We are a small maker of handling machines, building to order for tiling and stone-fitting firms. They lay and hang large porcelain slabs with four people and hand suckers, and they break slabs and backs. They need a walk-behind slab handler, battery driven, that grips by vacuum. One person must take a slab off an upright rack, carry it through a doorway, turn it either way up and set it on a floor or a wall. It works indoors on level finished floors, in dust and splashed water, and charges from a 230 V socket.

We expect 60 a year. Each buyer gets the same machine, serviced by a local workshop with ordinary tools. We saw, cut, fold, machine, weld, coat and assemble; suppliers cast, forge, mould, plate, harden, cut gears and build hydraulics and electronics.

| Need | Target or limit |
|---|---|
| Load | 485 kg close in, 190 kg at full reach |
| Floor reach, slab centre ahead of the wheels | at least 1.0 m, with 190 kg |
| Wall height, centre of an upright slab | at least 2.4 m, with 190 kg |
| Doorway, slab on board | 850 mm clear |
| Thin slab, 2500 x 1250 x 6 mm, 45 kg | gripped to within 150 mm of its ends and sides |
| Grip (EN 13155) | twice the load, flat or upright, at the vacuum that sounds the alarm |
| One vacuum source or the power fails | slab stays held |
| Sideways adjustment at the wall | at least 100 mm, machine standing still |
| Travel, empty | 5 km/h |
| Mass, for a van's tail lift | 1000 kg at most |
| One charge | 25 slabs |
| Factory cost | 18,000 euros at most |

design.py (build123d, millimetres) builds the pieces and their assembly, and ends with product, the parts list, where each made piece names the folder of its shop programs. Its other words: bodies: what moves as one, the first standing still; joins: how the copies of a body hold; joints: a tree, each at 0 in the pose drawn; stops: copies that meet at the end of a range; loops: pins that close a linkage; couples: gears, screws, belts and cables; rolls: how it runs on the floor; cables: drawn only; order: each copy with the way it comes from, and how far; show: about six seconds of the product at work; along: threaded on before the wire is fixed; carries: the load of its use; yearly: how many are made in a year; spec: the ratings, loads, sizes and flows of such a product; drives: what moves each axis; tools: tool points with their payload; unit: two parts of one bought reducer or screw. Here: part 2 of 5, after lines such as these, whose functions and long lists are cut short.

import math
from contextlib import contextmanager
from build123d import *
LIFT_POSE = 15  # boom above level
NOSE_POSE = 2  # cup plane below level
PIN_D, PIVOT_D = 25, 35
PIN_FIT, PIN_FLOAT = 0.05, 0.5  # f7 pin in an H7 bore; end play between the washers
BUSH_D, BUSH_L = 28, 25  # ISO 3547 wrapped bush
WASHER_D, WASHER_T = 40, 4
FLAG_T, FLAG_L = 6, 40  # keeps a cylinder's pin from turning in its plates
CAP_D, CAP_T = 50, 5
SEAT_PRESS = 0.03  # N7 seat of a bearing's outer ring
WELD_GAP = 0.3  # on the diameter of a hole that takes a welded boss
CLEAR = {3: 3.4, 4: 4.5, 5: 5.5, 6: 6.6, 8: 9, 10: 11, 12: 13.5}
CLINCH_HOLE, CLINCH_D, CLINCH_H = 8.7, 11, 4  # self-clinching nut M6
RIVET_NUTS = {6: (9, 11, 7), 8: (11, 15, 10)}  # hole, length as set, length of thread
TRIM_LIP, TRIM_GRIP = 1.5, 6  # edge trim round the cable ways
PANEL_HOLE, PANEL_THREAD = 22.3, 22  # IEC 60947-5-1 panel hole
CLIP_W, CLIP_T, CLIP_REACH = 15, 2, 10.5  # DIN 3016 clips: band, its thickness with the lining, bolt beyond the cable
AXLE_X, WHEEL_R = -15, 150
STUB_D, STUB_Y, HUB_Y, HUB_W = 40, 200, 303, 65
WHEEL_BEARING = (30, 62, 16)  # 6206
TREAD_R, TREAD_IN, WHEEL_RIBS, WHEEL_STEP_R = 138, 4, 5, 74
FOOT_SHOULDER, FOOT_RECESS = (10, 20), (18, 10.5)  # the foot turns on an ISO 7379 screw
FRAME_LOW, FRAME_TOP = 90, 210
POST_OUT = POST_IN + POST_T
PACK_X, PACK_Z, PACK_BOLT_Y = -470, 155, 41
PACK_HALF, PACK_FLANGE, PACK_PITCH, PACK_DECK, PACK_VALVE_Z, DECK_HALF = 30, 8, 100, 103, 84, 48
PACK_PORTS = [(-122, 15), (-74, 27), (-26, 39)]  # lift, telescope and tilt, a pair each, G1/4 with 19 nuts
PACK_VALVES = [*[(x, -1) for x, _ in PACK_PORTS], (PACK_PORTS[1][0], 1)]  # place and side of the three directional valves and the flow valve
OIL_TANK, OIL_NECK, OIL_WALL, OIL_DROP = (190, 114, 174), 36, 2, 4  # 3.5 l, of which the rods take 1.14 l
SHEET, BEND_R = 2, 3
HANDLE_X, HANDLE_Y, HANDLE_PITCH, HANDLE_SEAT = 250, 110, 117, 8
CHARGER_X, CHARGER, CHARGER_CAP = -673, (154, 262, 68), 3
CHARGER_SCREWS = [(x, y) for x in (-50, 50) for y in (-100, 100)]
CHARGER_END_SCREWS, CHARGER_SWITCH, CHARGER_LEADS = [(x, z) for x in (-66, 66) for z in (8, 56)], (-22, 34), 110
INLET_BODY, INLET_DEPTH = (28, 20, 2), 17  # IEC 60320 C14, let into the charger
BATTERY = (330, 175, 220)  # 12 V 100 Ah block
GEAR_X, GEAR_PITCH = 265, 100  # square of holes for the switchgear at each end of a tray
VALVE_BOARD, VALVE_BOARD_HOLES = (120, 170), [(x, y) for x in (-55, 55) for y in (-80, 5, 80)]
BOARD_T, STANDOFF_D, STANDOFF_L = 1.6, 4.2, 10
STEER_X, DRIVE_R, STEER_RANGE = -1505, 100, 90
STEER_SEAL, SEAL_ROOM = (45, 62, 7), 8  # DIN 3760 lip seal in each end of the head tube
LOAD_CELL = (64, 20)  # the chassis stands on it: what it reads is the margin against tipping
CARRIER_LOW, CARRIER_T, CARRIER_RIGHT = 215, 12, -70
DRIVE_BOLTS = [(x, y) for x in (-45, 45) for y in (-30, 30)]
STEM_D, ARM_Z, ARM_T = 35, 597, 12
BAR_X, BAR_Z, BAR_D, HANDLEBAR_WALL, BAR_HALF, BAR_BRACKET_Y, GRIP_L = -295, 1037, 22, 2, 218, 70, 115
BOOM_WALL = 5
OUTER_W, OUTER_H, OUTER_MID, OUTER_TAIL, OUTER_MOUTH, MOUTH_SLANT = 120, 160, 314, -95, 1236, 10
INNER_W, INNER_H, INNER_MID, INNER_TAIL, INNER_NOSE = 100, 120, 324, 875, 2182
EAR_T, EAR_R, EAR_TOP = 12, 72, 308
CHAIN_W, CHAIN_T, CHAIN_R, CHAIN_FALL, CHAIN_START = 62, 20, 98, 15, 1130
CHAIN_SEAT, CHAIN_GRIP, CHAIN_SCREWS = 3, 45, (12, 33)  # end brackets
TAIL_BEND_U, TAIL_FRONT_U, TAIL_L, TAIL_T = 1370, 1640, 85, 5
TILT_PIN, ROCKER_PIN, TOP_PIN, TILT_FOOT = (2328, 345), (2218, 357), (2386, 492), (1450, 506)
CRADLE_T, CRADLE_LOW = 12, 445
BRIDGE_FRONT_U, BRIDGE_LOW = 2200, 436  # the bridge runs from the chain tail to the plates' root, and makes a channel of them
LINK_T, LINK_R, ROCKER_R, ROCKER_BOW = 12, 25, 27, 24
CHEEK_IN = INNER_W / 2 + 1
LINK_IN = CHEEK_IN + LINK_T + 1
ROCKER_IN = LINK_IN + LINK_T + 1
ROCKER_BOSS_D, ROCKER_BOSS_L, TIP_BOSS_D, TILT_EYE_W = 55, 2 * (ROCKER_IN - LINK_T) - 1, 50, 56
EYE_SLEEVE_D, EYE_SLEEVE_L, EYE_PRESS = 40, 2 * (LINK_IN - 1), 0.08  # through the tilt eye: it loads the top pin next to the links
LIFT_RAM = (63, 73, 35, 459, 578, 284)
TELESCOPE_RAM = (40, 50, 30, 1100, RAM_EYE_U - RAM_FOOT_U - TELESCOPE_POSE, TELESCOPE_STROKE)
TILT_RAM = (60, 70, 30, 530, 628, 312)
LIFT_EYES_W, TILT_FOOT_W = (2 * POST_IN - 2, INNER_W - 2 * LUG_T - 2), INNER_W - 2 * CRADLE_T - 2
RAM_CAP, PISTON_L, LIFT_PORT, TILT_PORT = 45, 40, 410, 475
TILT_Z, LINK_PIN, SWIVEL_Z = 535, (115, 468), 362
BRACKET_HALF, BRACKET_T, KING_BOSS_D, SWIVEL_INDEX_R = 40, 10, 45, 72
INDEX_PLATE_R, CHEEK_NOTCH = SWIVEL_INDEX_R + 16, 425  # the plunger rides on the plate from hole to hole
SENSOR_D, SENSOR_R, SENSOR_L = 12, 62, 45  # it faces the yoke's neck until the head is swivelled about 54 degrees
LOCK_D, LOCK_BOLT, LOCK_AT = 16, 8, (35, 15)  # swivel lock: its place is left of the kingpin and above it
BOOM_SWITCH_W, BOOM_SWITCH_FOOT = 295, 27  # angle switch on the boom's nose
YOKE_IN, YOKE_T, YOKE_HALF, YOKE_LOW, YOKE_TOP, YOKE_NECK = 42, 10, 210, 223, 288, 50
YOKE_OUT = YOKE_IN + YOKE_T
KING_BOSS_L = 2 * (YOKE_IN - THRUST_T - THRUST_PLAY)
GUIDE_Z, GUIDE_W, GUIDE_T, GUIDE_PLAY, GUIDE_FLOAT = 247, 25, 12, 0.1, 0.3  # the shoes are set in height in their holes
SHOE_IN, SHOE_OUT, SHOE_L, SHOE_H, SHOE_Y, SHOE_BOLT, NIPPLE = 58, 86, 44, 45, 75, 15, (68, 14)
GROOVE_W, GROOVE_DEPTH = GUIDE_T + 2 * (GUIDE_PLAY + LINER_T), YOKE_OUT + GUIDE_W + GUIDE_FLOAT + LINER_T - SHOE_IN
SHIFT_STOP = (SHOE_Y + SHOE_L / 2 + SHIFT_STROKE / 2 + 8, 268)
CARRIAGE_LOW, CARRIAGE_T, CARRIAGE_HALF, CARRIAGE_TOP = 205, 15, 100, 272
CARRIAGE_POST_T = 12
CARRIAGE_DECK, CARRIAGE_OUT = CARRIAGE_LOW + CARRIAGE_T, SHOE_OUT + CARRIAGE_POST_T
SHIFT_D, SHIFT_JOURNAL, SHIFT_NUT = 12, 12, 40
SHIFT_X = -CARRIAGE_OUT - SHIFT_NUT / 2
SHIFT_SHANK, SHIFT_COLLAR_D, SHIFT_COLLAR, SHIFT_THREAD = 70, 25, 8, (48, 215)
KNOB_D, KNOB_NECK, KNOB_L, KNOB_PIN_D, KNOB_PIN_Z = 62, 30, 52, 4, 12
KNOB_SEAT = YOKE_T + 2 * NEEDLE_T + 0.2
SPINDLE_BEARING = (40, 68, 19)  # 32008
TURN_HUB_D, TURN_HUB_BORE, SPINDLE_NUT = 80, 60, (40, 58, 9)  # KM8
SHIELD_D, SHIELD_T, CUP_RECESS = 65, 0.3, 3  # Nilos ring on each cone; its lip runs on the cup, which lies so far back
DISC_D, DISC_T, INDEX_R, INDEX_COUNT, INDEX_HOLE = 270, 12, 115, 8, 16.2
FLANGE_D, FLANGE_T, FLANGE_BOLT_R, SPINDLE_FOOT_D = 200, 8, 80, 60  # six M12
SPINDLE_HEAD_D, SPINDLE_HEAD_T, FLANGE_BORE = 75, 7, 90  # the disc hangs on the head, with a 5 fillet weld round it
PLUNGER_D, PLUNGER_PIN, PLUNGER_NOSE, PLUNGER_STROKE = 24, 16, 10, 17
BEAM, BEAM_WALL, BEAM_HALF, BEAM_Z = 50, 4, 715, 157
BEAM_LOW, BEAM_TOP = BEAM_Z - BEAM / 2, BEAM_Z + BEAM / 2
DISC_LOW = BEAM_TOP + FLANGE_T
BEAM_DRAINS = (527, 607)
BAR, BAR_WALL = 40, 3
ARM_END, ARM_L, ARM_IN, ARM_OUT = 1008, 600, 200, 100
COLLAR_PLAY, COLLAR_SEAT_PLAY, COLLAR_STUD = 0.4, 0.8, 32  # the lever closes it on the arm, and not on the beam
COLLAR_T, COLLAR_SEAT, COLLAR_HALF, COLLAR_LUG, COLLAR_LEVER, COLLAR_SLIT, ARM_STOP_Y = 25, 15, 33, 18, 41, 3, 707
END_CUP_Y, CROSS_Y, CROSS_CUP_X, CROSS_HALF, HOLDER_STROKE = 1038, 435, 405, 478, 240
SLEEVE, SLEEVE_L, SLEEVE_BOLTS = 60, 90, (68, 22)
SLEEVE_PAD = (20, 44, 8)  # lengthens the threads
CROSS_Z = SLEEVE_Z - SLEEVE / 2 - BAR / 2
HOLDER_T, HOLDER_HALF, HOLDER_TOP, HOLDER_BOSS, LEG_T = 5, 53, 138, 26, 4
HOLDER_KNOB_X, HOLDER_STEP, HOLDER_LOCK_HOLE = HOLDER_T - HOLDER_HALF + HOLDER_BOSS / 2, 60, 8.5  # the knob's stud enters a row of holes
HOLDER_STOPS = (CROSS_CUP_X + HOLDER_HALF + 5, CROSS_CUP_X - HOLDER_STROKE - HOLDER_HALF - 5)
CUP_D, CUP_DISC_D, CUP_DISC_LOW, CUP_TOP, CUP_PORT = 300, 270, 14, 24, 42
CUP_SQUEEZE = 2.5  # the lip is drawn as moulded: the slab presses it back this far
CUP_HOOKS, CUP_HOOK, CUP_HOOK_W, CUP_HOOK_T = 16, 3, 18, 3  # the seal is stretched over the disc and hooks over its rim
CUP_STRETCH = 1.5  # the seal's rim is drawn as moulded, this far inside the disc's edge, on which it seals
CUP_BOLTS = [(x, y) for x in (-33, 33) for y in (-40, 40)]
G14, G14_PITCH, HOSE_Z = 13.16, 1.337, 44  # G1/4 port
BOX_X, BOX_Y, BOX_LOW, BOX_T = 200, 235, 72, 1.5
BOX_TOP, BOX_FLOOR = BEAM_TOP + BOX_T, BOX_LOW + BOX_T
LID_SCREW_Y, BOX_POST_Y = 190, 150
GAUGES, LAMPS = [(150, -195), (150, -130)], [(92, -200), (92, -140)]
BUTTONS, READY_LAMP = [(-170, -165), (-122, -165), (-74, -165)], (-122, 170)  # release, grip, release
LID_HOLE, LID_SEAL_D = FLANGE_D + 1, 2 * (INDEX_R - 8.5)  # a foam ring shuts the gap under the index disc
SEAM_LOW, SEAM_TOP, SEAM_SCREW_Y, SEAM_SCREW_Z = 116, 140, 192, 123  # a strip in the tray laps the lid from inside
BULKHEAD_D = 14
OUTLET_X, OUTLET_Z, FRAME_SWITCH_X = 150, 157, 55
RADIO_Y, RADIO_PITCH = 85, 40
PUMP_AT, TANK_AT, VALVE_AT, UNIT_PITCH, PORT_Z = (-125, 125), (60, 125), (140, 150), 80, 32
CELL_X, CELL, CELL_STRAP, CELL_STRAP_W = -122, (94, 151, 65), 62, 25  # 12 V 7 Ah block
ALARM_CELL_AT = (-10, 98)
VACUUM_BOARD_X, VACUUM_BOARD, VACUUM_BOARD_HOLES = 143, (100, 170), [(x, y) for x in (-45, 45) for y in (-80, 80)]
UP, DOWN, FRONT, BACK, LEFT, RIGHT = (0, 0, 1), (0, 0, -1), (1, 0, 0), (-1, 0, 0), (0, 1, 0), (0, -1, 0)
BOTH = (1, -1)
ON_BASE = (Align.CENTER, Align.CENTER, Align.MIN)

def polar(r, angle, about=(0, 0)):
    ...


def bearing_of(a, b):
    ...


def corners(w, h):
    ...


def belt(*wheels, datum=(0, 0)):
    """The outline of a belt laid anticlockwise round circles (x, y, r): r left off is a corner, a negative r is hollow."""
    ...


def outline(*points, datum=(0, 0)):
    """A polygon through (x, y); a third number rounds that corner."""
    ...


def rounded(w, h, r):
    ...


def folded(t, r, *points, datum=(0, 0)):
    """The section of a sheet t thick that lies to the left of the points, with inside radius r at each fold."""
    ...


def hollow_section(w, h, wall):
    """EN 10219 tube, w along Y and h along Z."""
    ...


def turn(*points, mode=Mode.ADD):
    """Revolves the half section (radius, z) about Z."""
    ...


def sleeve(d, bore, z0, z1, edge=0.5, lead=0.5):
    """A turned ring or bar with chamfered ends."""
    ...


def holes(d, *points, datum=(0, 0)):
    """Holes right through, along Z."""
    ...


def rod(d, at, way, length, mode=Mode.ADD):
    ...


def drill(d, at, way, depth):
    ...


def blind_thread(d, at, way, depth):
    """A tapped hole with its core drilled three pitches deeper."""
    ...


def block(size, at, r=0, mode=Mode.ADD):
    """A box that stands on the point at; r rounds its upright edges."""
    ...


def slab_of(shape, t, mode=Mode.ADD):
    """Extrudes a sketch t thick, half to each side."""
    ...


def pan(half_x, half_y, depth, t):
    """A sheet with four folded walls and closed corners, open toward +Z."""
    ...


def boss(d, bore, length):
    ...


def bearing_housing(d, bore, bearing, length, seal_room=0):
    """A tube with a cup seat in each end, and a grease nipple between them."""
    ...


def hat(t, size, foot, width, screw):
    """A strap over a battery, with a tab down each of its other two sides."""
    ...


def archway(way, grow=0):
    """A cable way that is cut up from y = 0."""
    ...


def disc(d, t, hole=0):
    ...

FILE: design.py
def make_boom_nose():
    with BuildPart() as p:
        slab_of(rounded(INNER_W - 2 * CRADLE_T, INNER_H, 2), 6)
        holes(6, *[(s * BOOM_SWITCH_FOOT, BOOM_SWITCH_W - INNER_MID) for s in BOTH])
    return p.part


def make_cradle_bridge():
    with BuildPart() as p:
        block((BRIDGE_FRONT_U - TAIL_FRONT_U, INNER_W - 2 * CRADLE_T, CRADLE_T), (0, 0, 0), 2)
    return p.part


def tail_seat():
    """The chain's moving end on the tail: X toward the chain, Z out of the sheet."""
    return Rot(0, CHAIN_FALL, 0) * Pos(CHAIN_GRIP - TAIL_L, 0, 0) * Rot(0, 0, 180)


def make_chain_tail():
    with BuildPart() as p:
        slab_of(Plane.XZ * folded(TAIL_T, TAIL_T, (TAIL_FRONT_U - TAIL_BEND_U, 0), (0, 0), polar(TAIL_L, 180 - CHAIN_FALL)), INNER_W - 8)
        with Locations(*[tail_seat() * Pos(x, 0) for x in CHAIN_SCREWS]):
            Hole(2.5, 2 * TAIL_T)
    return p.part


def make_rocker_boss():
    return boss(ROCKER_BOSS_D, BUSH_D, ROCKER_BOSS_L)


def make_rocker_spacer():
    with BuildPart() as p:
        Cylinder(ROCKER_BOSS_D / 2, LINK_T)
        holes(PIN_D + 0.5, (0, 0))
    return p.part


def make_tip_boss():
    return boss(TIP_BOSS_D, BUSH_D, INNER_W + 1)


ROCKER_L = math.dist(ROCKER_PIN, TOP_PIN)
LINK_FOOT = polar(math.dist(LINK_PIN, (0, TILT_Z)), bearing_of((0, TILT_Z), LINK_PIN) - LIFT_POSE - NOSE_POSE, TILT_PIN)
LINK_L = math.dist(LINK_FOOT, TOP_PIN)


def make_rocker():
    knee, sweep = 0.42 * ROCKER_L, 90
    with BuildPart() as p:
        slab_of(belt((0, 0, ROCKER_R), (knee, ROCKER_BOW - ROCKER_R - sweep, -sweep), (ROCKER_L, 0, ROCKER_R), (knee, ROCKER_BOW + ROCKER_R - sweep, sweep)), LINK_T)
        holes(PIN_D, (0, 0), (ROCKER_L, 0))
    return p.part


def make_tilt_link():
    with BuildPart() as p:
        slab_of(belt((0, 0, LINK_R), (LINK_L, 0, LINK_R)), LINK_T)
        holes(BUSH_D, (0, 0), (LINK_L, 0))
    return p.part


def make_eye_sleeve():
    r, b, end, seat = EYE_SLEEVE_D / 2, BUSH_D / 2, EYE_SLEEVE_L / 2, TILT_EYE_W / 2
    with BuildPart() as p:
        turn((b + 1, -end), (r - 1.25, -end), (r - 0.25, 1 - end), (r - 0.25, -seat - 2), (r, -seat), (r, end - 1), (r - 1, end), (b + 1, end), (b, end - 1), (b, 1 - end))  # the end that is pressed in first is relieved
    return p.part


# Pins, from quenched and tempered bar: diameter, width of what they pass through, end thread
PINS = {
    "Boom pin": (PIVOT_D, OUTER_W + 2 * EAR_T, 12),
    "Lift foot pin": (PIN_D, 2 * POST_OUT, 10),
    "Cylinder pin": (PIN_D, INNER_W, 10),
    "Telescope pin": (PIN_D, OUTER_W, 10),
    "Tilt pin": (PIN_D, 2 * (CHEEK_IN + LINK_T), 10),
    "Link pin": (PIN_D, 2 * (LINK_IN + LINK_T), 10),
    "Rocker pin": (PIN_D, 2 * (ROCKER_IN + LINK_T), 10),
    "Kingpin": (PIN_D, 2 * YOKE_OUT, 10),
}


def pin(d, grip, thread):
    half = (grip + PIN_FLOAT) / 2
    with BuildPart() as p:
        sleeve(d - PIN_FIT, 0, -half, half, 1)
        for s in BOTH:
            blind_thread(thread, (0, 0, s * half), (0, 0, -s), 2 * thread + 4)
    return p.part


def flagged_pin(d, grip, thread):
    """Its flag is welded on the end toward -Z."""
    half = (grip + PIN_FLOAT) / 2
    with BuildPart() as p:
        sleeve(d - PIN_FIT, 0, -grip / 2 - FLAG_T - 5, half, 1)
        blind_thread(thread, (0, 0, half), DOWN, 2 * thread + 4)
    return p.part


def make_pin_flag():
    with BuildPart() as p:
        extrude(belt((0, 0, WASHER_D / 2), (FLAG_L, 0, 11)), FLAG_T, dir=UP)
        holes(PIN_D + WELD_GAP, (0, 0))
        holes(CLEAR[8], (FLAG_L, 0))
    return p.part


def make_boom_pin():
    return pin(*PINS["Boom pin"])


def make_lift_foot_pin():
    return flagged_pin(*PINS["Lift foot pin"])


def make_cylinder_pin():
    return flagged_pin(*PINS["Cylinder pin"])


def make_telescope_pin():
    return pin(*PINS["Telescope pin"])


def make_tilt_pin():
    return pin(*PINS["Tilt pin"])


def make_link_pin():
    return pin(*PINS["Link pin"])


def make_rocker_pin():
    return pin(*PINS["Rocker pin"])


def make_kingpin():
    return pin(*PINS["Kingpin"])


def make_flush_pin():
    return boss(PIN_D - PIN_FIT, 0, INNER_W - 1)


def make_end_washer():
    return disc(WASHER_D, WASHER_T, CLEAR[10])


def make_end_cap():
    return disc(CAP_D, CAP_T, CLEAR[12])


# ======== Head bracket, yoke and carriage
def make_head_cheek():
    low, butt = SWIVEL_Z - 24, BRACKET_HALF - BRACKET_T
    with BuildPart() as p:
        slab_of(belt((-BRACKET_HALF + 8, low + 8, 8), (butt, low), (butt, CHEEK_NOTCH), (BRACKET_HALF, CHEEK_NOTCH), (BRACKET_HALF + 14, CHEEK_NOTCH + 11, -14), (*LINK_PIN, 30), (0, TILT_Z, 32), (-BRACKET_HALF, 490), datum=(0, TILT_Z)), LINK_T)
        holes(PIN_D, (0, TILT_Z), LINK_PIN, datum=(0, TILT_Z))
    return p.part


def make_link_tube():
    return boss(40, PIN_D + 0.5, 2 * CHEEK_IN)


def make_index_plate():
    r, rim, notch = SWIVEL_INDEX_R, INDEX_PLATE_R, CHEEK_NOTCH - SWIVEL_Z
    with BuildPart() as p:
        Cylinder(rim, BRACKET_T)
        slab_of(outline((-rim, -rim), (0, -rim), (0, notch), (-rim, notch)), BRACKET_T, Mode.INTERSECT)
        slab_of(belt((0, -r, rim - r), (0, 0, CHEEK_IN), (CHEEK_IN - 6, rim - 6, 6), (6 - CHEEK_IN, rim - 6, 6), (-CHEEK_IN, 0)), BRACKET_T)
        holes(KING_BOSS_D + WELD_GAP, (0, 0))
        holes(INDEX_HOLE, (-r, 0), (0, -r), (0, r))
    return p.part


def make_bracket_back():
    with BuildPart() as p:
        slab_of(belt((0, -SENSOR_R, 14), (0, 0, CHEEK_IN), (CHEEK_IN, 45), (-CHEEK_IN, 45), (0, 0, CHEEK_IN)), BRACKET_T)
        holes(KING_BOSS_D + WELD_GAP, (0, 0))
        holes(SENSOR_D, (0, -SENSOR_R))
        holes(LOCK_D, LOCK_AT)
    return p.part


def make_king_boss():
    return boss(KING_BOSS_D, BUSH_D, KING_BOSS_L)


def yoke_outline(*lobe):
    root = (YOKE_NECK + 22, YOKE_TOP + 22, -22)
    return belt((-YOKE_HALF, YOKE_LOW), (YOKE_HALF, YOKE_LOW), (YOKE_HALF, YOKE_TOP), root, (0, SWIVEL_Z, YOKE_NECK), *(lobe or [(-root[0], *root[1:])]), (-YOKE_HALF, YOKE_TOP), datum=(0, SWIVEL_Z))


def make_yoke_front():
    with BuildPart() as p:
        slab_of(yoke_outline((-SWIVEL_INDEX_R, SWIVEL_Z, 22), (-YOKE_NECK - 26, YOKE_TOP + 24, -24)), YOKE_T)
        holes(PIN_D, (0, 0))
        holes(PLUNGER_D, (-SWIVEL_INDEX_R, 0))
        holes(10, *[(s * SHIFT_STOP[0], SHIFT_STOP[1] - SWIVEL_Z) for s in BOTH])
    return p.part


def make_yoke_back():
    with BuildPart() as p:
        slab_of(yoke_outline(), YOKE_T)
        holes(LOCK_BOLT + 1, LOCK_AT)
        holes(PIN_D, (0, 0))
    return p.part


def make_yoke_end():
    with BuildPart() as p:
        slab_of(belt((YOKE_OUT - 5, YOKE_LOW + 5, 5), (YOKE_OUT - 5, YOKE_TOP - 5, 5), (-70, YOKE_TOP - 20, 20), (SHIFT_X, GUIDE_Z, 20), (-YOKE_OUT - 10, YOKE_LOW + 20, 20), datum=(0, GUIDE_Z)), YOKE_T)
        holes(SHIFT_JOURNAL + 2, (SHIFT_X, 0))
    return p.part


def make_guide_rail():
    with BuildPart() as p:
        Box(2 * YOKE_HALF, GUIDE_W, GUIDE_T)
    return p.part


def make_guide_shoe():
    deep = SHOE_OUT - SHOE_IN
    with BuildPart() as p:
        Box(SHOE_H, SHOE_L, deep, align=ON_BASE)
        block((GROOVE_W, SHOE_L, GROOVE_DEPTH), (0, 0, deep - GROOVE_DEPTH), mode=Mode.SUBTRACT)
        holes(8, (-SHOE_BOLT, 0), (SHOE_BOLT, 0))
        drill(6, (SHOE_H / 2, NIPPLE[1], SHOE_OUT - NIPPLE[0]), BACK, SHOE_H / 2)
    return p.part


def make_shift_nut():
    with BuildPart() as p:
        Box(SHOE_H, SHIFT_NUT, SHIFT_NUT, align=ON_BASE)
        holes(CLEAR[8], (-SHOE_BOLT, 0), (SHOE_BOLT, 0))
        drill(SHIFT_D, (0, -SHIFT_NUT / 2, SHIFT_NUT / 2), LEFT, SHIFT_NUT)
    return p.part


def make_shift_screw():
    j, r, root, (start, tip) = (SHIFT_JOURNAL - PIN_FIT) / 2, SHIFT_D / 2, SHIFT_D / 2 - 1.3, SHIFT_THREAD
    with BuildPart() as p:
        turn((0, -SHIFT_SHANK), (j - 0.5, -SHIFT_SHANK), (j, 0.5 - SHIFT_SHANK), (j, 0), (SHIFT_COLLAR_D / 2, 0), (SHIFT_COLLAR_D / 2, SHIFT_COLLAR), (r, SHIFT_COLLAR), (r, start - 5), (root, start - 5), (root, start), (r, start), (r, tip - 1.3), (root, tip), (0, tip))
        drill(KNOB_PIN_D, (0, -r, -KNOB_SEAT - KNOB_PIN_Z), LEFT, SHIFT_D)
    return p.part


def make_shift_knob():
    r, neck, b = KNOB_D / 2, KNOB_NECK / 2, SHIFT_JOURNAL / 2
    with BuildPart() as p:
        turn((b, 0), (neck - 1, 0), (neck, 1), (neck, 26), (r - 2, 32), (r, 34), (r, KNOB_L - 3), (r - 3, KNOB_L), (b, KNOB_L))
        drill(KNOB_PIN_D, (0, -neck, KNOB_PIN_Z), LEFT, KNOB_NECK)
    return p.part


def make_carriage_plate():
    edge, tab = CARRIAGE_OUT + 6, INDEX_R + 24
    with BuildPart() as p:
        extrude(outline((-edge, -CARRIAGE_HALF, 5), (edge, -CARRIAGE_HALF, 5), (edge, -30, 8), (tab, -30, 15), (tab, 30, 15), (edge, 30, 8), (edge, CARRIAGE_HALF, 5), (-edge, CARRIAGE_HALF, 5)), CARRIAGE_T, dir=UP)
        holes(TURN_HUB_D + WELD_GAP, (0, 0))
        holes(PLUNGER_D, (INDEX_R, 0))
    return p.part


def make_carriage_post():
    half, low, top = CARRIAGE_HALF - SHOE_Y, CARRIAGE_DECK - GUIDE_Z, CARRIAGE_TOP - GUIDE_Z
    with BuildPart() as p:
        slab_of(outline((-half, low), (half, low), (half, top, 4), (-half, top, 4)), CARRIAGE_POST_T)
        holes(CLEAR[8], (0, SHOE_BOLT), (0, -SHOE_BOLT))
    return p.part


def make_rotation_hub():
    return bearing_housing(TURN_HUB_D, TURN_HUB_BORE, SPINDLE_BEARING, CARRIAGE_TOP - CARRIAGE_LOW)


SPINDLE_THREAD = (CARRIAGE_TOP - DISC_LOW - 1, CARRIAGE_TOP - DISC_LOW + 13)  # M40 x 1.5 for a KM8 lock nut


def make_spindle():
    head, foot, r, shoulder, (start, tip) = SPINDLE_HEAD_D / 2, SPINDLE_FOOT_D / 2, SPINDLE_BEARING[0] / 2, CARRIAGE_LOW - SHIELD_T - DISC_LOW, SPINDLE_THREAD
    with BuildPart() as p:
        turn((0, -SPINDLE_HEAD_T), (head - 1, -SPINDLE_HEAD_T), (head, 1 - SPINDLE_HEAD_T), (head, 0), (foot, 0), (foot, DISC_T), (r + 5, DISC_T + 1), (r + 5, shoulder), (r, shoulder),
             (r, start - 3), (r - 1.2, start - 3), (r - 1.2, start), (r, start), (r, tip - 1.2), (r - 1.2, tip), (0, tip))
    return p.part


def make_index_disc():
    with BuildPart() as p:
        Cylinder(DISC_D / 2, DISC_T, align=ON_BASE)
        holes(SPINDLE_FOOT_D + WELD_GAP, (0, 0))
        with PolarLocations(INDEX_R, INDEX_COUNT):
            Hole(INDEX_HOLE / 2)
        with PolarLocations(FLANGE_BOLT_R, 6):
            Hole(6)
    return p.part


# ======== Suction frame
def make_main_beam():
    with BuildPart() as p:
        slab_of(hollow_section(BEAM, BEAM, BEAM_WALL), 2 * BEAM_HALF)
        for s in BOTH:
            drill(RIVET_NUTS[6][0], (s * LID_SCREW_Y, 0, BEAM / 2), DOWN, 2 * BEAM_WALL)
            drill(RIVET_NUTS[8][0], (s * BOX_POST_Y, 0, -BEAM / 2), UP, 2 * BEAM_WALL)
            drill(CLEAR[6], (s * ARM_STOP_Y, 0, -BEAM / 2), UP, 2 * BEAM_WALL)
            for y in BEAM_DRAINS:
                drill(CLEAR[6], (s * y, -BEAM / 2, -13), LEFT, 2 * BEAM_WALL)
    return p.part


def make_beam_flange():
    with BuildPart() as p:
        Cylinder(FLANGE_D / 2, FLANGE_T, align=ON_BASE)
        holes(FLANGE_BORE, (0, 0))
        with PolarLocations(FLANGE_BOLT_R, 6):
            Hole(CLEAR[12] / 2)
    return p.part


def collar_blank():
    c, lug, top = COLLAR_HALF, COLLAR_LUG, COLLAR_LEVER + 11
    with BuildPart() as p:
        extrude(outline((-c, -c, 8), (c, -c, 8), (c, c - 3, 8), (lug, c - 3), (lug, top, 4), (-lug, top, 4), (-lug, c - 3), (-c, c - 3, 8)), COLLAR_T, dir=UP)
        block((BAR - 6, BAR - 6, COLLAR_T), (0, 0, 0), 2 * BAR_WALL, Mode.SUBTRACT)
    return p.part


def arm_collar(s):
    """The lever comes in from the side s, and screws into the other lug."""
    bore, seat = BAR + COLLAR_PLAY, BEAM + COLLAR_SEAT_PLAY
    with BuildPart() as p:
        add(collar_blank())
        block((bore, bore, COLLAR_T), (0, 0, 0), 2 * BAR_WALL, Mode.SUBTRACT)
        block((seat, seat, COLLAR_SEAT), (0, 0, COLLAR_T - COLLAR_SEAT), 2 * BEAM_WALL, Mode.SUBTRACT)
        block((COLLAR_SLIT, 2 * COLLAR_LEVER, COLLAR_T), (0, COLLAR_LEVER, 0), mode=Mode.SUBTRACT)
        for d, way in ((CLEAR[8], s), (8, -s)):
            drill(d, (0, COLLAR_LEVER, COLLAR_T / 2), (way, 0, 0), COLLAR_LUG)
        drill(6, (0, -COLLAR_HALF, COLLAR_T - COLLAR_SEAT + BEAM_HALF - ARM_STOP_Y), LEFT, COLLAR_HALF)
    return p.part


def make_left_arm_collar():
    return arm_collar(1)


def make_right_arm_collar():
    return arm_collar(-1)


def make_end_arm():
    with BuildPart() as p:
        extrude(hollow_section(BAR, BAR, BAR_WALL), -ARM_L)
        with BuildSketch(Plane.XY.offset(-BAR / 2)):
            with Locations((ARM_STOP_Y - ARM_END + (ARM_IN - ARM_OUT) / 2, 0)):
                SlotOverall(ARM_IN + ARM_OUT + 6, 6.4)  # the stop screw runs in it
        extrude(amount=2 * BAR_WALL, mode=Mode.SUBTRACT)
    return p.part


def make_cup_leg():
    low, top = CUP_TOP + HOLDER_T, BEAM_Z + BAR / 2
    with BuildPart() as p:
        slab_of(outline((-62, low), (62, low), (62, low + 7), (0, 72, 40), (0, top, 3), (-62, top, 3), datum=(0, low)), LEG_T)
    return p.part


def make_cup_base():
    with BuildPart() as p:
        extrude(Pos(0, -18) * rounded(96, 162, 8), HOLDER_T, dir=UP)
        holes(CLEAR[8], *CUP_BOLTS)
        holes(24, (0, CUP_PORT))
    return p.part


def make_cross_sleeve():
    with BuildPart() as p:
        slab_of(hollow_section(SLEEVE, SLEEVE, BEAM_WALL), SLEEVE_L)
        for x, y in corners(*SLEEVE_BOLTS):
            drill(8, (x, y, -SLEEVE / 2), UP, 2 * BEAM_WALL)
    return p.part


def make_sleeve_pad():
    with BuildPart() as p:
        block(SLEEVE_PAD, (0, 0, 0), 2)
        holes(8, *[(0, s * SLEEVE_BOLTS[1] / 2) for s in BOTH])
    return p.part


def make_holder_pad():
    with BuildPart() as p:
        block((HOLDER_BOSS, HOLDER_BOSS, 8), (0, 0, 0), 2)
        holes(8, (0, 0))
    return p.part


def make_cross_bar():
    with BuildPart() as p:
        slab_of(hollow_section(BAR, BAR, BAR_WALL), 2 * CROSS_HALF)
        for s in BOTH:
            for x in HOLDER_STOPS:
                drill(RIVET_NUTS[6][0], (s * x, 0, -BAR / 2), UP, 2 * BAR_WALL)
            for slid in range(0, HOLDER_STROKE + 1, HOLDER_STEP):
                drill(HOLDER_LOCK_HOLE, (s * (CROSS_CUP_X + HOLDER_KNOB_X - slid), 0, BAR / 2), DOWN, 2 * BAR_WALL)
    return p.part


def make_cup_holder():
    high, shoulder = HOLDER_TOP - CUP_TOP, 74
    with BuildPart() as p:
        slab_of(Plane.XZ * folded(HOLDER_T, 1.5 * HOLDER_T, (-HOLDER_HALF, high), (-HOLDER_HALF, 0), (HOLDER_HALF, 0), (HOLDER_HALF, high)), 120)
        slab_of(Plane.YZ * outline((-60, 0), (60, 0), (60, shoulder, 5), (36, shoulder + 8, 8), (36, high, 8), (-36, high, 8), (-36, shoulder + 8, 8), (-60, shoulder, 5)), 2 * HOLDER_HALF, Mode.INTERSECT)
        slab_of(Plane.YZ * Pos(0, CROSS_Z - CUP_TOP) * rounded(BAR + 0.8, BAR + 0.8, 2 * BAR_WALL), 2 * HOLDER_HALF, Mode.SUBTRACT)
        holes(CLEAR[8], *CUP_BOLTS)
        holes(24, (0, -CUP_PORT))
    return p.part


def make_cup_disc():
    with BuildPart() as p:
        Cylinder(CUP_DISC_D / 2, CUP_TOP - CUP_DISC_LOW, align=ON_BASE)
        holes(8, *CUP_BOLTS)
        holes(G14, (0, -CUP_PORT))
    return p.part


CUP_SKIN, CUP_RIBS = CUP_DISC_LOW - 4, (22, 65, 105)  # the ribs bear on the slab
CUP_UNDERSIDE = [(CUP_DISC_D / 2 - 4, CUP_SKIN), (CUP_D / 2 - 5, -CUP_SQUEEZE)]


def make_cup_seal():
    r, bore, lip, top = CUP_DISC_D / 2, CUP_DISC_D / 2 - CUP_STRETCH, CUP_D / 2, CUP_TOP + CUP_HOOK_T
    with BuildPart() as p:
        turn((0, CUP_SKIN), *CUP_UNDERSIDE, (lip, -CUP_SQUEEZE), (lip - 0.3, 1), (r + 5, CUP_DISC_LOW - 3), (r + 4.5, top - 2), (r + 2.5, top), (bore, top), (bore, CUP_DISC_LOW), (0, CUP_DISC_LOW))
        hook = Plane.XZ * outline((bore - CUP_HOOK, CUP_TOP), (bore + 1, CUP_TOP), (bore + 1, top), (bore - CUP_HOOK + 1, top))
        for k in range(CUP_HOOKS):
            slab_of(Rot(0, 0, 360 * k / CUP_HOOKS) * hook, CUP_HOOK_W)
        with BuildPart():
            for rib in CUP_RIBS:
                turn((rib - 2, 0), (rib + 2, 0), (rib + 3, CUP_SKIN), (rib - 3, CUP_SKIN))
            for plane in (Plane.XZ, Plane.YZ):
                slab_of(plane * outline((-4, 0), (4, 0), (3, CUP_SKIN), (-3, CUP_SKIN)), CUP_D, Mode.SUBTRACT)
        holes(10, (0, -CUP_PORT))
        with PolarLocations((CUP_RIBS[1] + CUP_RIBS[2]) / 2, 8):
            Hole(12)  # through these the vacuum draws on the disc itself
    return p.part


def make_box_lid():
    """Lies on its back: Z points down in the machine, and Y to the right."""
    depth, wall = BOX_TOP - BEAM_LOW - 0.3, BOX_TOP - OUTLET_Z
    with BuildPart() as p:
        pan(BOX_X, BOX_Y, depth, BOX_T)
        holes(LID_HOLE, (0, 0))
        holes(CLEAR[6], (0, LID_SCREW_Y), (0, -LID_SCREW_Y))
        holes(PANEL_HOLE, *[(x, -y) for x, y in [*GAUGES, *LAMPS, *BUTTONS, READY_LAMP]])
        for s in BOTH:
            block((BEAM + 1, 10, depth), (0, s * BOX_Y, 0), mode=Mode.SUBTRACT)
            drill(BULKHEAD_D + 0.3, (s * OUTLET_X, -BOX_Y, wall), LEFT, 2 * BOX_Y)
            drill(CLEAR[4], (BOX_X, -RADIO_Y + s * RADIO_PITCH / 2, wall), BACK, BOX_T)
        drill(PANEL_HOLE, (FRAME_SWITCH_X, BOX_Y, wall), RIGHT, 2 * BOX_Y)
    return p.part


ALARM_CELL_SCREWS = [(ALARM_CELL_AT[0], ALARM_CELL_AT[1] + s * RADIO_PITCH / 2) for s in BOTH]
UNIT_SCREWS = ALARM_CELL_SCREWS + [(x + k * dx, s * y + k * dy) for (x, y), dx, dy in ((PUMP_AT, UNIT_PITCH / 2, 0), (TANK_AT, 0, UNIT_PITCH / 2), (VALVE_AT, 0, UNIT_PITCH / 2)) for s in BOTH for k in BOTH]


def make_box_tray():
    with BuildPart() as p:
        pan(BOX_X, BOX_Y, BEAM_LOW - BOX_LOW - 0.3, BOX_T)
        holes(CLEAR[8], (0, BOX_POST_Y), (0, -BOX_POST_Y))
        holes(CLEAR[4], *UNIT_SCREWS, *[(CELL_X + s * CELL_STRAP, 0) for s in BOTH])
        holes(STANDOFF_D, *[(VACUUM_BOARD_X + x, y) for x, y in VACUUM_BOARD_HOLES])
        for k in range(-2, 3):
            slab_of(Pos(0, k * 16) * rounded(60, 6, 2.5), 2 * BOX_T, Mode.SUBTRACT)  # pump exhaust, buzzer and drain
        for s in BOTH:
            drill(CLEAR[4], (-BOX_X, s * SEAM_SCREW_Y, SEAM_SCREW_Z - BOX_LOW), FRONT, 2 * BOX_X)
    return p.part


def make_seam_strip():
    x, y, end = BOX_X - BOX_T, BOX_Y - BOX_T - 0.3, BEAM / 2 + 1
    with BuildPart() as p:
        extrude(Pos(0, 0, SEAM_LOW - SEAM_SCREW_Z) * folded(BOX_T, BOX_T, (end, -y), (x, -y), (x, y), (end, y)), SEAM_TOP - SEAM_LOW, dir=UP)
        for s in BOTH:
            drill(CLEAR[4], (x, s * SEAM_SCREW_Y, 0), BACK, BOX_T)
    return p.part


def make_box_post():
    with BuildPart() as p:
        sleeve(20, CLEAR[8], BOX_FLOOR - BEAM_LOW, 0, 1, 0)  # its bore is only deburred, so that it bears on the rivet nut's head
    return p.part


def make_cell_strap():
    return hat(BOX_T, CELL, CELL_STRAP, CELL_STRAP_W, 4)


def bare_board(size, screws):
    with BuildPart() as p:
        block((*size, BOARD_T), (0, 0, 0), 2)
        holes(3.2, *screws)
    return p.part


def make_valve_board():
    return bare_board(VALVE_BOARD, VALVE_BOARD_HOLES)


def make_vacuum_board():
    return bare_board(VACUUM_BOARD, VACUUM_BOARD_HOLES)


# ======== Bought parts
HEADS = {  # across the head and its height, by thread
    "ISO4017": {6: (10, 4), 8: (13, 5.3), 10: (16, 6.4), 12: (18, 7.5)},
    "ISO4762": {4: (7, 4), 5: (8.5, 5), 6: (10, 6), 8: (13, 8), 10: (16, 10), 12: (18, 12)},
    "ISO7380": {4: (7.6, 2.2), 5: (9.5, 2.75), 6: (10.5, 3.3), 8: (14, 4.4)},
    "ISO7045": {3: (5.6, 2.4)},
}


def hexagon(flats, z, high, mode=Mode.ADD):
    extrude(Pos(0, 0, z) * outline(*[polar(flats / math.sqrt(3), 60 * k) for k in range(6)]), high, dir=UP, mode=mode)


def make_screw(standard, d, length):
    r = d / 2
    with BuildPart() as p:
        turn((0, -length), (r - 0.5, -length), (r, 0.5 - length), (r, 0), (0, 0))
        wide, high = HEADS.get(standard, {}).get(d, (0, 0))
        if standard == "ISO4017":
            hexagon(wide, 0, high)
        elif standard == "ISO4762":
            sleeve(wide, 0, 0, high, 0.3)
        elif standard == "ISO10642":
            turn((0, 0), (1.12 * d, 0), (r, -0.62 * d), (0, -0.62 * d))
        elif wide:
            turn((0, 0), (wide / 2, 0), (wide / 2, 0.3 * high), (wide / 4, high), (0, high))
        if standard != "ISO4017":
            hexagon(0.6 * d, high - 0.4 * d, 0.4 * d, Mode.SUBTRACT)
    return p.part


def make_nut(d, flats, high):
    with BuildPart() as p:
        hexagon(flats, 0, high)
        holes(d, (0, 0))
    return p.part


def make_prevailing_nut():
    with BuildPart() as p:
        hexagon(13, 0, 6.8)
        Cylinder(6.1, 9.2, align=ON_BASE)
        holes(8, (0, 0))
    return p.part


def make_clinch_nut():
    with BuildPart() as p:
        Cylinder(CLINCH_D / 2, CLINCH_H, align=ON_BASE)
        rod(CLINCH_HOLE, (0, 0, 0), DOWN, 0.9)
        holes(6, (0, 0))
    return p.part


def make_rivet_nut(d):
    """Its flush head lies on z = 0."""
    outside, length, thread = RIVET_NUTS[d]
    with BuildPart() as p:
        rod(outside, (0, 0, 0), DOWN, length)  # without the bulge that setting raises behind the wall
        holes(d, (0, 0))
        drill(d + 1, (0, 0, 0), DOWN, length - thread)
    return p.part


def make_shoulder_screw():
    d, length = FOOT_SHOULDER
    with BuildPart() as p:
        sleeve(16, 0, 0, 7, 0.3)
        rod(d, (0, 0, 0), DOWN, length)
        rod(8, (0, 0, -length), DOWN, 13)
        hexagon(5, 3, 4, Mode.SUBTRACT)
    return p.part


def make_spring_pin(d, length):
    with BuildPart() as p:
        sleeve(d, 0.6 * d, -length / 2, length / 2, 0.3, 0)
    return p.part


def make_pipe_clip(d):
    """Bolted down at the origin; its cable runs along X."""
    r, y = d / 2 + CLIP_T, d / 2 + CLIP_REACH
    with BuildPart() as p:
        block((CLIP_W, y + 7, CLIP_T), (0, (y - 7) / 2, 0))
        rod(2 * r, (-CLIP_W / 2, y, r), FRONT, CLIP_W)
        drill(d, (-CLIP_W / 2, y, r), FRONT, CLIP_W)
        holes(CLEAR[6], (0, 0))
    return p.part


def make_edge_trim(way, start):
    """Round a cable way in the hood, from a height on."""
    with BuildPart() as p:
        slab_of(archway(way, TRIM_GRIP), SHEET + 2 * TRIM_LIP)
        slab_of(archway(way, TRIM_GRIP) - archway(way), SHEET, Mode.SUBTRACT)
        slab_of(archway(way, -TRIM_LIP), SHEET + 2 * TRIM_LIP, Mode.SUBTRACT)
        split(bisect_by=Plane.ZX.offset(start))
    return p.part


def make_ring(bore, d, length):
    """Bushes, thrust washers, plain washers, standoffs and panel nuts."""
    with BuildPart() as p:
        Cylinder(d / 2, length, align=ON_BASE)
        holes(bore, (0, 0))
    return p.part


def make_lock_nut(bore, d, high):
    r = d / 2
    with BuildPart() as p:
        turn((bore / 2, 0), (r - 4, 0), (r, 2), (r, high), (bore / 2, high))
        with PolarLocations(r, 4):
            Box(5, 6, high, align=ON_BASE, mode=Mode.SUBTRACT)
    return p.part

def make_lip_seal():
    """Its lip points away from the bearing, so that grease passes out and dirt doesn't get in."""
    b, r, w = STEER_SEAL[0] / 2, (STEER_SEAL[1] - SEAT_PRESS) / 2, STEER_SEAL[2]
    with BuildPart() as p:
        turn((b + 1, 0), (r, 0), (r, w), (r - 1.5, w), (r - 1.5, 1.5), (b + 2.5, 1.5), (b + 2.5, w - 1), (b + 1, w - 1), (b - 0.2, w - 2), (b - 0.2, w - 3))
    return p.part


def make_bearing_shield():
    """Clamped on a cone's face, which lies on z = 0."""
    b, r, lip = SPINDLE_BEARING[0] / 2, SHIELD_D / 2, CUP_RECESS - 0.02
    with BuildPart() as p:
        turn((b, -SHIELD_T), (r, -SHIELD_T), (r, lip), (r - SHIELD_T, lip), (r - SHIELD_T, 0), (b, 0))
    return p.part


def make_load_cell():
    d, high = LOAD_CELL
    with BuildPart() as p:
        sleeve(d, STEM_D + 0.2, 0, high, 2)
        rod(10, (2 - d / 2, 0, high / 2), BACK, 10)
    return p.part


def make_strip(length, width, t, hole=None):
    """Slide strips and foam pads."""
    with BuildPart() as p:
        Box(length, width, t, align=ON_BASE)
        if hole:
            holes(4, hole)
    return p.part


def make_ball_ring(size, outer):
    """One ring of a sealed ball bearing, with its half of the ball track."""
    b, r, w = size[0] / 2, size[1] / 2, size[2]
    land, crown = b + 0.4 * (r - b) + 0.05 * outer, b + 0.62 * (r - b) + 0.05 * outer
    with BuildPart() as p:
        turn((r if outer else b, 0), (land + 0.2 * (r - b) * outer, 0), (land, 0.25 * w), (crown, 0.4 * w), (crown, 0.6 * w), (land, 0.75 * w), (land + 0.2 * (r - b) * outer, w), (r if outer else b, w))
    return p.part


def make_taper_ring(size, cup):
    """Cone with its rollers, big end on z = 0, or cup."""
    b, r, w = size[0] / 2, size[1] / 2, size[2]
    race = lambda z: b + (r - b) * (0.7 - 0.3 * z / w) + 0.03 * cup
    with BuildPart() as p:
        if cup:
            turn((race(CUP_RECESS), CUP_RECESS), (r, CUP_RECESS), (r, w), (race(w), w))
        else:
            turn((b, 0), (race(0), 0), (race(w - 1), w - 1), (b, w - 1))
    return p.part


def make_wheel_core():
    seat, deep, rim, mid = (WHEEL_BEARING[1] - SEAT_PRESS) / 2, WHEEL_BEARING[2], TREAD_R - 10, TREAD_IN + HUB_W / 2
    with BuildPart() as p:
        turn((seat, 0), (41, 0, 2), (44, mid - 11, 6), (WHEEL_STEP_R, mid - 11, 3), (WHEEL_STEP_R + 4, mid - 5, 3), (rim - 3, mid - 5, 6), (rim, TREAD_IN), (TREAD_R, TREAD_IN), (TREAD_R, TREAD_IN + HUB_W),
             (rim, TREAD_IN + HUB_W), (rim - 3, mid + 5, 6), (WHEEL_STEP_R + 4, mid + 5, 3), (WHEEL_STEP_R, mid + 11, 3), (44, mid + 11, 6), (41, HUB_W, 2),
             (seat, HUB_W), (seat, HUB_W - deep), (seat - 3, HUB_W - deep), (seat - 3, deep), (seat, deep))
        for k in range(WHEEL_RIBS):
            slab_of(Rot(0, 0, k * 360 / WHEEL_RIBS) * (Plane.XZ * outline((38, 5), (rim + 2, TREAD_IN + 6), (rim + 2, HUB_W - 2), (38, HUB_W - 4))), 9)
    return p.part


def make_wheel_tread():
    with BuildPart() as p:
        turn((TREAD_R, TREAD_IN), (WHEEL_R, TREAD_IN, 5), (WHEEL_R, TREAD_IN + HUB_W, 5), (TREAD_R, TREAD_IN + HUB_W))
    return p.part


def make_clamp_lever(d, stud):
    """Adjustable hand lever; the stud's tip is the origin."""
    with BuildPart() as p:
        turn((0, 0), (d / 2, 0), (d / 2, stud), (8, stud), (8, stud + 8), (10, stud + 9), (10, stud + 26, 4), (0, stud + 26))
        slab_of(Plane.XZ * belt((4, stud + 18, 6), (7 * d, stud + 30, 4.5)), 12)
    return p.part


def make_star_knob():
    with BuildPart() as p:
        turn((0, 0), (4, 0), (4, 16), (8, 16), (8, 20), (15, 23), (15, 31, 3), (0, 31))
        with PolarLocations(18, 5):
            Cylinder(6, 40, align=ON_BASE, mode=Mode.SUBTRACT)
    return p.part


def make_crank_grip():
    with BuildPart() as p:
        turn((0, -12), (4, -12), (4, 0), (8, 0), (8, 10), (11.5, 42, 20), (10, 60, 6), (0, 60))
    return p.part


def make_plunger_body():
    with BuildPart() as p:
        turn((0, -PLUNGER_NOSE), (PLUNGER_D / 2, -PLUNGER_NOSE), (PLUNGER_D / 2, 0), (19, 0), (19, 12, 2), (13, 14), (13, 30, 2), (0, 30))
        holes(PLUNGER_PIN + 0.05, (0, 0))
        drill(PLUNGER_PIN + 4, (0, 0, 2), UP, PLUNGER_STROKE + 6)
    return p.part


def make_plunger_pin():
    r, tip = PLUNGER_PIN / 2, -PLUNGER_NOSE - PLUNGER_STROKE
    with BuildPart() as p:
        turn((0, tip), (r - 1, tip), (r, tip + 2), (r, 2), (r + 1.9, 2), (r + 1.9, 8), (r, 8), (r, 30), (r + 1, 30), (7, 52), (0, 52))
        slab_of(Plane.XZ * belt((-30, 48, 4), (0, 10, -38), (30, 48, 4), (0, 18, 40)), 12)
    return p.part


def make_grease_nipple():
    with BuildPart() as p:
        turn((0, -6), (3, -6), (3, 0), (4.5, 0), (4.5, 5), (3.5, 6), (4.5, 12), (4.5, 17, 2), (0, 17))
    return p.part


def make_handle():
    half = HANDLE_PITCH / 2
    with BuildPart() as p:
        slab_of(Plane.XZ * outline((-half - 12, 0), (-half + 12, 0), (-half + 18, 27, 10), (half - 18, 27, 10), (half - 12, 0), (half + 12, 0), (half + 9, 20, 12), (half - 8, 40, 16), (-half + 8, 40, 16), (-half - 9, 20, 12)), 24)
        fillet([e for face in p.faces().filter_by(Plane.XZ) for e in face.edges() if e.center().Z > 1], 3)
        for s in BOTH:
            holes(CLEAR[6], (s * half, 0))
            drill(11.5, (s * half, 0, HANDLE_SEAT), UP, 40)
    return p.part


def make_grip():
    b = 0.97 * BAR_D / 2  # stretched onto the bar
    with BuildPart() as p:
        turn((b, 0), (17, 0), (17, 5), (14.5, 7), (15, GRIP_L + 3, 5), (0, GRIP_L + 3), (0, GRIP_L), (b, GRIP_L))
    return p.part


def make_tube_plug():
    with BuildPart() as p:
        block((BAR, BAR, 3), (0, 0, 0), 2 * BAR_WALL)
        block((BAR - 2 * BAR_WALL, BAR - 2 * BAR_WALL, 10), (0, 0, -10), BAR_WALL)
        block((BAR - 12, BAR - 12, 10), (0, 0, -10), 2, Mode.SUBTRACT)
    return p.part


# Hydraulics: a barrel lies along X from its pin, a rod along -X from its pin
def barrel(ram, eye_w, eye_bore=BUSH_D):
    bore, outside, rod_d, length, _, stroke = ram
    rod(outside, (22, 0, 0), FRONT, length - 22)
    rod(outside + 4, (length - 40, 0, 0), FRONT, 40)
    rod(34, (0, 0, 0), FRONT, 24)
    Cylinder(22, eye_w)
    drill(bore, (RAM_CAP, 0, 0), FRONT, PISTON_L + stroke)
    drill(rod_d + 0.1, (RAM_CAP, 0, 0), FRONT, length)
    holes(eye_bore, (0, 0))


def piston_rod(ram, eye_r, eye_w, eye_bore=BUSH_D):
    bore, _, rod_d, _, closed, _ = ram
    rod(rod_d, (0, 0, 0), BACK, closed - RAM_CAP)
    rod(bore - 0.1, (RAM_CAP - closed, 0, 0), FRONT, PISTON_L)
    if eye_r:
        Cylinder(eye_r, eye_w)
        holes(eye_bore, (0, 0))


def make_lift_barrel():
    with BuildPart() as p:
        barrel(LIFT_RAM, LIFT_EYES_W[0])
        block((60, 34, 56), (150, -50, -28), 3)  # counterbalance valve
        rod(22, (LIFT_PORT, -33, 0), RIGHT, 7)
        rod(10, (175, -58, 0), FRONT, LIFT_PORT - 175 - 70)
    return p.part


def make_swivel_switch():
    """Its sensing face lies on z = 0."""
    with BuildPart() as p:
        rod(SENSOR_D, (0, 0, 0), UP, SENSOR_L - 8)
        rod(9, (0, 0, 0), UP, SENSOR_L)
    return p.part


def make_swivel_lock():
    """Drawn with its bolt pulled back, flush with z = 0."""
    with BuildPart() as p:
        rod(LOCK_D, (0, 0, 0), UP, SENSOR_L - 8)
        rod(10, (0, 0, 0), UP, SENSOR_L)
        drill(LOCK_BOLT + 1, (0, 0, 0), UP, 3)
        rod(LOCK_BOLT, (0, 0, 0), UP, 3)
    return p.part


def make_lift_rod():
    with BuildPart() as p:
        piston_rod(LIFT_RAM, 24, LIFT_EYES_W[1])
    return p.part


def make_telescope_barrel():
    with BuildPart() as p:
        barrel(TELESCOPE_RAM, OUTER_W - 2 * BOOM_WALL - 2, PIN_D)
        block((90, 34, 56), (17, -39, -28), 3)  # holding valve
        rod(10, (55, -33, 0), FRONT, TELESCOPE_RAM[3] - 130)
        rod(16, (TELESCOPE_RAM[3] - 75, -22, 0), RIGHT, 19)
    return p.part


def make_telescope_rod():
    with BuildPart() as p:
        piston_rod(TELESCOPE_RAM, 22, INNER_W - 2 * BOOM_WALL - 2, PIN_D)
        drill(8, (0, 0, 0), RIGHT, 22)
    return p.part


def make_tilt_barrel():
    with BuildPart() as p:
        barrel(TILT_RAM, TILT_FOOT_W)
        block((50, 22, 24), (55, 41, -26), 3)  # holding valves
        rod(22, (TILT_PORT, 32, 0), LEFT, 8)
    return p.part


def make_tilt_rod():
    with BuildPart() as p:
        piston_rod(TILT_RAM, 0, 0)
        split(bisect_by=Plane.YZ.offset(-50), keep=Keep.BOTTOM)
    return p.part


def make_tilt_eye():
    with BuildPart() as p:
        slab_of(belt((0, 0, 28), (-50, 21), (-50, -21)), TILT_EYE_W)
        holes(EYE_SLEEVE_D - EYE_PRESS, (0, 0))
    return p.part


def make_port_elbow():
    """G1/4 banjo with its crimped ferrule toward -X."""
    with BuildPart() as p:
        sleeve(20, 0, 0, 28, 2)
        rod(12, (0, 0, 18), BACK, 30)
        rod(17, (-22, 0, 18), BACK, 12)
        rod(15, (-34, 0, 18), BACK, 36)
    return p.part


def make_pack_manifold():
    with BuildPart() as p:
        block((2 * PACK_HALF, 124, 130), (0, 0, FRAME_LOW - PACK_Z), 1)
        block((175, 2 * DECK_HALF, 38), (-57, 0, PACK_DECK - 38), 3)
        block((64, 60, 60), (60, 0, -30), 14)  # gear pump
        rod(16, (90, 0, -14), FRONT, 65)
        rod(16, (145, 0, -14), DOWN, 36)  # the suction pipe ends 9 above the tank's floor
        for s in BOTH:
            drill(10, (0, s * PACK_BOLT_Y, FRAME_LOW - PACK_Z), UP, 20)
            for y, z in corners(PACK_PITCH, PACK_PITCH):
                drill(6, (s * PACK_HALF, y, z), (-s, 0, 0), 16)
            for x, y in PACK_PORTS:
                rod(19, (x, s * y, PACK_DECK), UP, 10)
        for x, s in PACK_VALVES:
            drill(20, (x, s * DECK_HALF, PACK_VALVE_Z), (0, -s, 0), 25)
    return p.part


def make_pack_valve(coils):
    with BuildPart() as p:
        rod(20, (0, 0, 0), DOWN, 20)
        hexagon(27, 0, 8)
        rod(14, (0, 0, 0), UP, 16 + 40 * coils)
        for k in range(coils):
            sleeve(36, 0, 10 + 40 * k, 48 + 40 * k, 2)
    return p.part


def pack_flange():
    block((120, 120, PACK_FLANGE), (0, 0, 0), 10)
    holes(CLEAR[6], *corners(PACK_PITCH, PACK_PITCH))


def make_pack_motor():
    with BuildPart() as p:
        pack_flange()
        turn((0, 0), (56, 0), (56, 160), (52, 170, 4), (0, 170))
        for s in BOTH:
            rod(8, (0, s * 25, 170), UP, 16)
    return p.part


def make_pack_tank():
    """Z points away from the manifold, Y up."""
    (wide, high, long), t = OIL_TANK, OIL_WALL
    with BuildPart() as p:
        pack_flange()
        rod(94, (0, 0, 0), UP, OIL_NECK)
        block(OIL_TANK, (0, -OIL_DROP, OIL_NECK), 10)
        rod(32, (0, high / 2 - OIL_DROP, OIL_NECK + 115), LEFT, 24)  # filler and breather
        rod(24, (-70, 20, OIL_NECK + long), UP, 6)  # sight glass, facing the open bay
        block((wide - 2 * t, high - 2 * t, long - 2 * t), (0, -OIL_DROP, OIL_NECK + t), 10 - t, Mode.SUBTRACT)
        drill(90, (0, 0, 0), UP, OIL_NECK + t)
    return p.part


# Drive wheel unit: Z along the axle toward the motor, Y up
DRIVE_BEARING, MOTOR_BEARING = (80, 100, 10), (15, 35, 11)  # 61816 and 6202
DRIVE_SEATS, MOTOR_SEATS = (-33, 25), (62, 139)


def make_drive_case():
    top = CARRIER_LOW - DRIVE_R
    with BuildPart() as p:
        extrude(Pos(0, 0, 50) * belt((0, 0, 60), (60, top), (-60, top)), 12, dir=UP)
        block((120, 12, 116), (0, top - 6, -48))
        turn((30, -33), (40, -33), (40, 35), (43, 35), (43, 50), (30, 50))
        drill(60, (0, 0, 0), UP, 62)
        drill(30, (0, top, 0), RIGHT, 12)
        for x, y in DRIVE_BOLTS:
            drill(10, (x, top, -y), RIGHT, 16)
    return p.part


def make_drive_motor():
    seat = MOTOR_BEARING[1] / 2
    with BuildPart() as p:
        turn((seat, 62), (56, 62), (56, 150, 4), (seat, 150), (seat, 139), (41, 139), (41, 73), (seat, 73))
        block((60, 22, 50), (0, 64, 95), 3)  # terminal box under the guard
    return p.part


def make_drive_brake():
    with BuildPart() as p:
        turn((20, 150), (43, 150), (43, 180, 6), (0, 180), (0, 172), (36, 172), (36, 160), (20, 160))
    return p.part


def make_brake_lever():
    """Frees the brake by hand, so that a dead machine can be pushed."""
    with BuildPart() as p:
        rod(14, (55.5, 0, 138), FRONT, 6)
        extrude(Plane.YZ.offset(58) * belt((0, 138, 6), (44, 144, 4)), 3, dir=FRONT)
        drill(112, (0, 0, 62), UP, 88)
    return p.part


def make_drive_rotor():
    r = MOTOR_BEARING[0] / 2
    with BuildPart() as p:
        turn((0, -35.5), (r, -35.5), (r, 73), (10, 73), (10, 78), (40, 78), (40, 134), (10, 134), (10, 139), (r, 139), (r, 161), (35, 161), (35, 168), (0, 168))
    return p.part


def make_drive_hub():
    seat = DRIVE_BEARING[1] / 2
    with BuildPart() as p:
        turn((0, -45), (78, -45), (78, 45), (seat, 45), (seat, 25), (seat - 3, 25), (seat - 3, -23), (seat, -23), (seat, -37), (0, -37))
    return p.part


def make_drive_tyre():
    with BuildPart() as p:
        turn((78, 0), (DRIVE_R, 0, 5), (DRIVE_R, 40, 5), (78, 40))
    return p.part


# Electrics
BATTERY_POSTS = [(135, -55), (-135, -55)]  # plus and minus, M8


def make_battery():
    with BuildPart() as p:
        block(BATTERY, (0, 0, 0), 8)
        for x, y in BATTERY_POSTS:
            rod(18, (x, y, BATTERY[2]), UP, 16)
    return p.part


def switchgear(base, body, high, studs, screws):
    """A unit on a foot plate 4 thick, with its terminal studs on top."""
    with BuildPart() as p:
        block((*base, 4), (0, 0, 0), 5)
        block((*body, high), (0, 0, 0), 5)
        for x, y in studs:
            rod(10, (x, y, high), UP, 14)
        holes(CLEAR[6], *screws)
    return p.part


FOOT_PAIR = [(s * GEAR_PITCH / 2, 0) for s in BOTH]
CONTROLLER_STUDS = [(x, y) for x in (-22, 22) for y in (-40, 0, 40)]
TWIN_STUDS, FUSE_STUDS = [(-18, 0), (18, 0)], [(-22, 0), (0, 0), (22, 0)]


def make_traction_controller():
    return switchgear((124, 150), (80, 140), 50, CONTROLLER_STUDS, corners(GEAR_PITCH, GEAR_PITCH))


def make_contactor():
    return switchgear((120, 44), (62, 44), 75, TWIN_STUDS, FOOT_PAIR)


def make_main_fuse():
    return switchgear((120, 34), (74, 30), 28, TWIN_STUDS, FOOT_PAIR)


def make_fuse_box():
    return switchgear((120, 40), (74, 36), 28, FUSE_STUDS, FOOT_PAIR)


def make_radio_receiver():
    return switchgear((120, 70), (80, 70), 38, [], FOOT_PAIR)


def make_boom_switch():
    return switchgear((68, 40), (38, 40), 20, [], [(s * BOOM_SWITCH_FOOT, 0) for s in BOTH])


def make_ramp_plate():
    """A ramp, struck out, stands in a sunk disc."""
    with BuildPart() as p:
        block((60, 50, 1), (0, 0, 0), 3)
        drill(44, (0, 0, 1), DOWN, 0.3)
        for mark in (outline((-15, -8), (15, -8), (15, 8)), Rot(0, 0, -45) * outline((-22, -2), (22, -2), (22, 2), (-22, 2))):
            extrude(Pos(0, 0, 0.7) * mark, 0.3, dir=UP)
    return p.part


def charger_section():
    half, high = CHARGER[0] / 2, CHARGER[2]
    return Plane.XZ * outline((-half, 0, 3), (half, 0, 3), (half, high - 10, 3), (half - 12, high, 3), (12 - half, high, 3), (-half, high - 10, 3))


def make_charger_case():
    with BuildPart() as p:
        slab_of(charger_section(), CHARGER[1])
        for s in BOTH:
            for z in (12, 24, 36, 48):
                block((6, CHARGER[1], 4), (s * CHARGER[0] / 2, 0, z), mode=Mode.SUBTRACT)
        rod(20, (0, CHARGER_LEADS, 0), DOWN, 12)  # gland for its leads
        block((INLET_BODY[0] + 2, 2 * INLET_DEPTH + 2, INLET_BODY[1] + 2), (-CHARGER_SWITCH[0], CHARGER[1] / 2, CHARGER_SWITCH[1] - INLET_BODY[1] / 2 - 1), mode=Mode.SUBTRACT)
        for x, y in CHARGER_SCREWS:
            drill(5, (x, y, 0), UP, 10)
        for s in BOTH:
            for x, z in CHARGER_END_SCREWS:
                drill(4, (x, s * CHARGER[1] / 2, z), (0, -s, 0), 10)
    return p.part


def make_charger_end():
    with BuildPart() as p:
        extrude(charger_section(), CHARGER_CAP, dir=RIGHT)
        rod(40, (38, -CHARGER_CAP, 32), RIGHT, 4)
        drill(32, (38, -CHARGER_CAP, 32), RIGHT, 4)
        for d, (x, z) in [(12, CHARGER_SWITCH), *[(CLEAR[4], spot) for spot in CHARGER_END_SCREWS]]:
            drill(d, (x, 0, z), RIGHT, CHARGER_CAP)
    return p.part


def make_charger_inlet():
    """End plate with the mains inlet and the air slots"""
    face, rim = Plane.XZ * Pos(*CHARGER_SWITCH), CHARGER_CAP + 2
    with BuildPart() as p:
        extrude(charger_section(), CHARGER_CAP, dir=RIGHT)
        extrude(face * rounded(31, 24, 3), rim, dir=RIGHT)
        extrude(face * rounded(*INLET_BODY), INLET_DEPTH, dir=LEFT)
        extrude(Pos(0, -rim, 0) * face * outline((-12.2, -8.2), (12.2, -8.2), (12.2, 3), (7, 8.2), (-7, 8.2), (-12.2, 3)), INLET_DEPTH, dir=LEFT, mode=Mode.SUBTRACT)
        for x, z in ((-7, -2), (7, -2), (0, 2)):
            extrude(Pos(0, -CHARGER_CAP, 0) * face * Pos(x, z) * rounded(2, 4, 0.3), INLET_DEPTH, dir=LEFT)
        for x in range(14, 55, 10):
            extrude(Plane.XZ * Pos(x, 32) * rounded(4, 36, 1.5), CHARGER_CAP, dir=RIGHT, mode=Mode.SUBTRACT)
        for x, z in CHARGER_END_SCREWS:
            drill(CLEAR[4], (x, 0, z), RIGHT, CHARGER_CAP)
    return p.part


def make_charger_switch():
    with BuildPart() as p:
        turn((0, -CHARGER_CAP), (6, -CHARGER_CAP), (6, 0), (17, 0), (16, 14, 3), (0, 14))
    return p.part


def make_horn():
    with BuildPart() as p:
        turn((0, -8), (4, -8), (4, 0), (44, 0), (44, 20), (48, 22), (48, 38, 6), (0, 41))
    return p.part
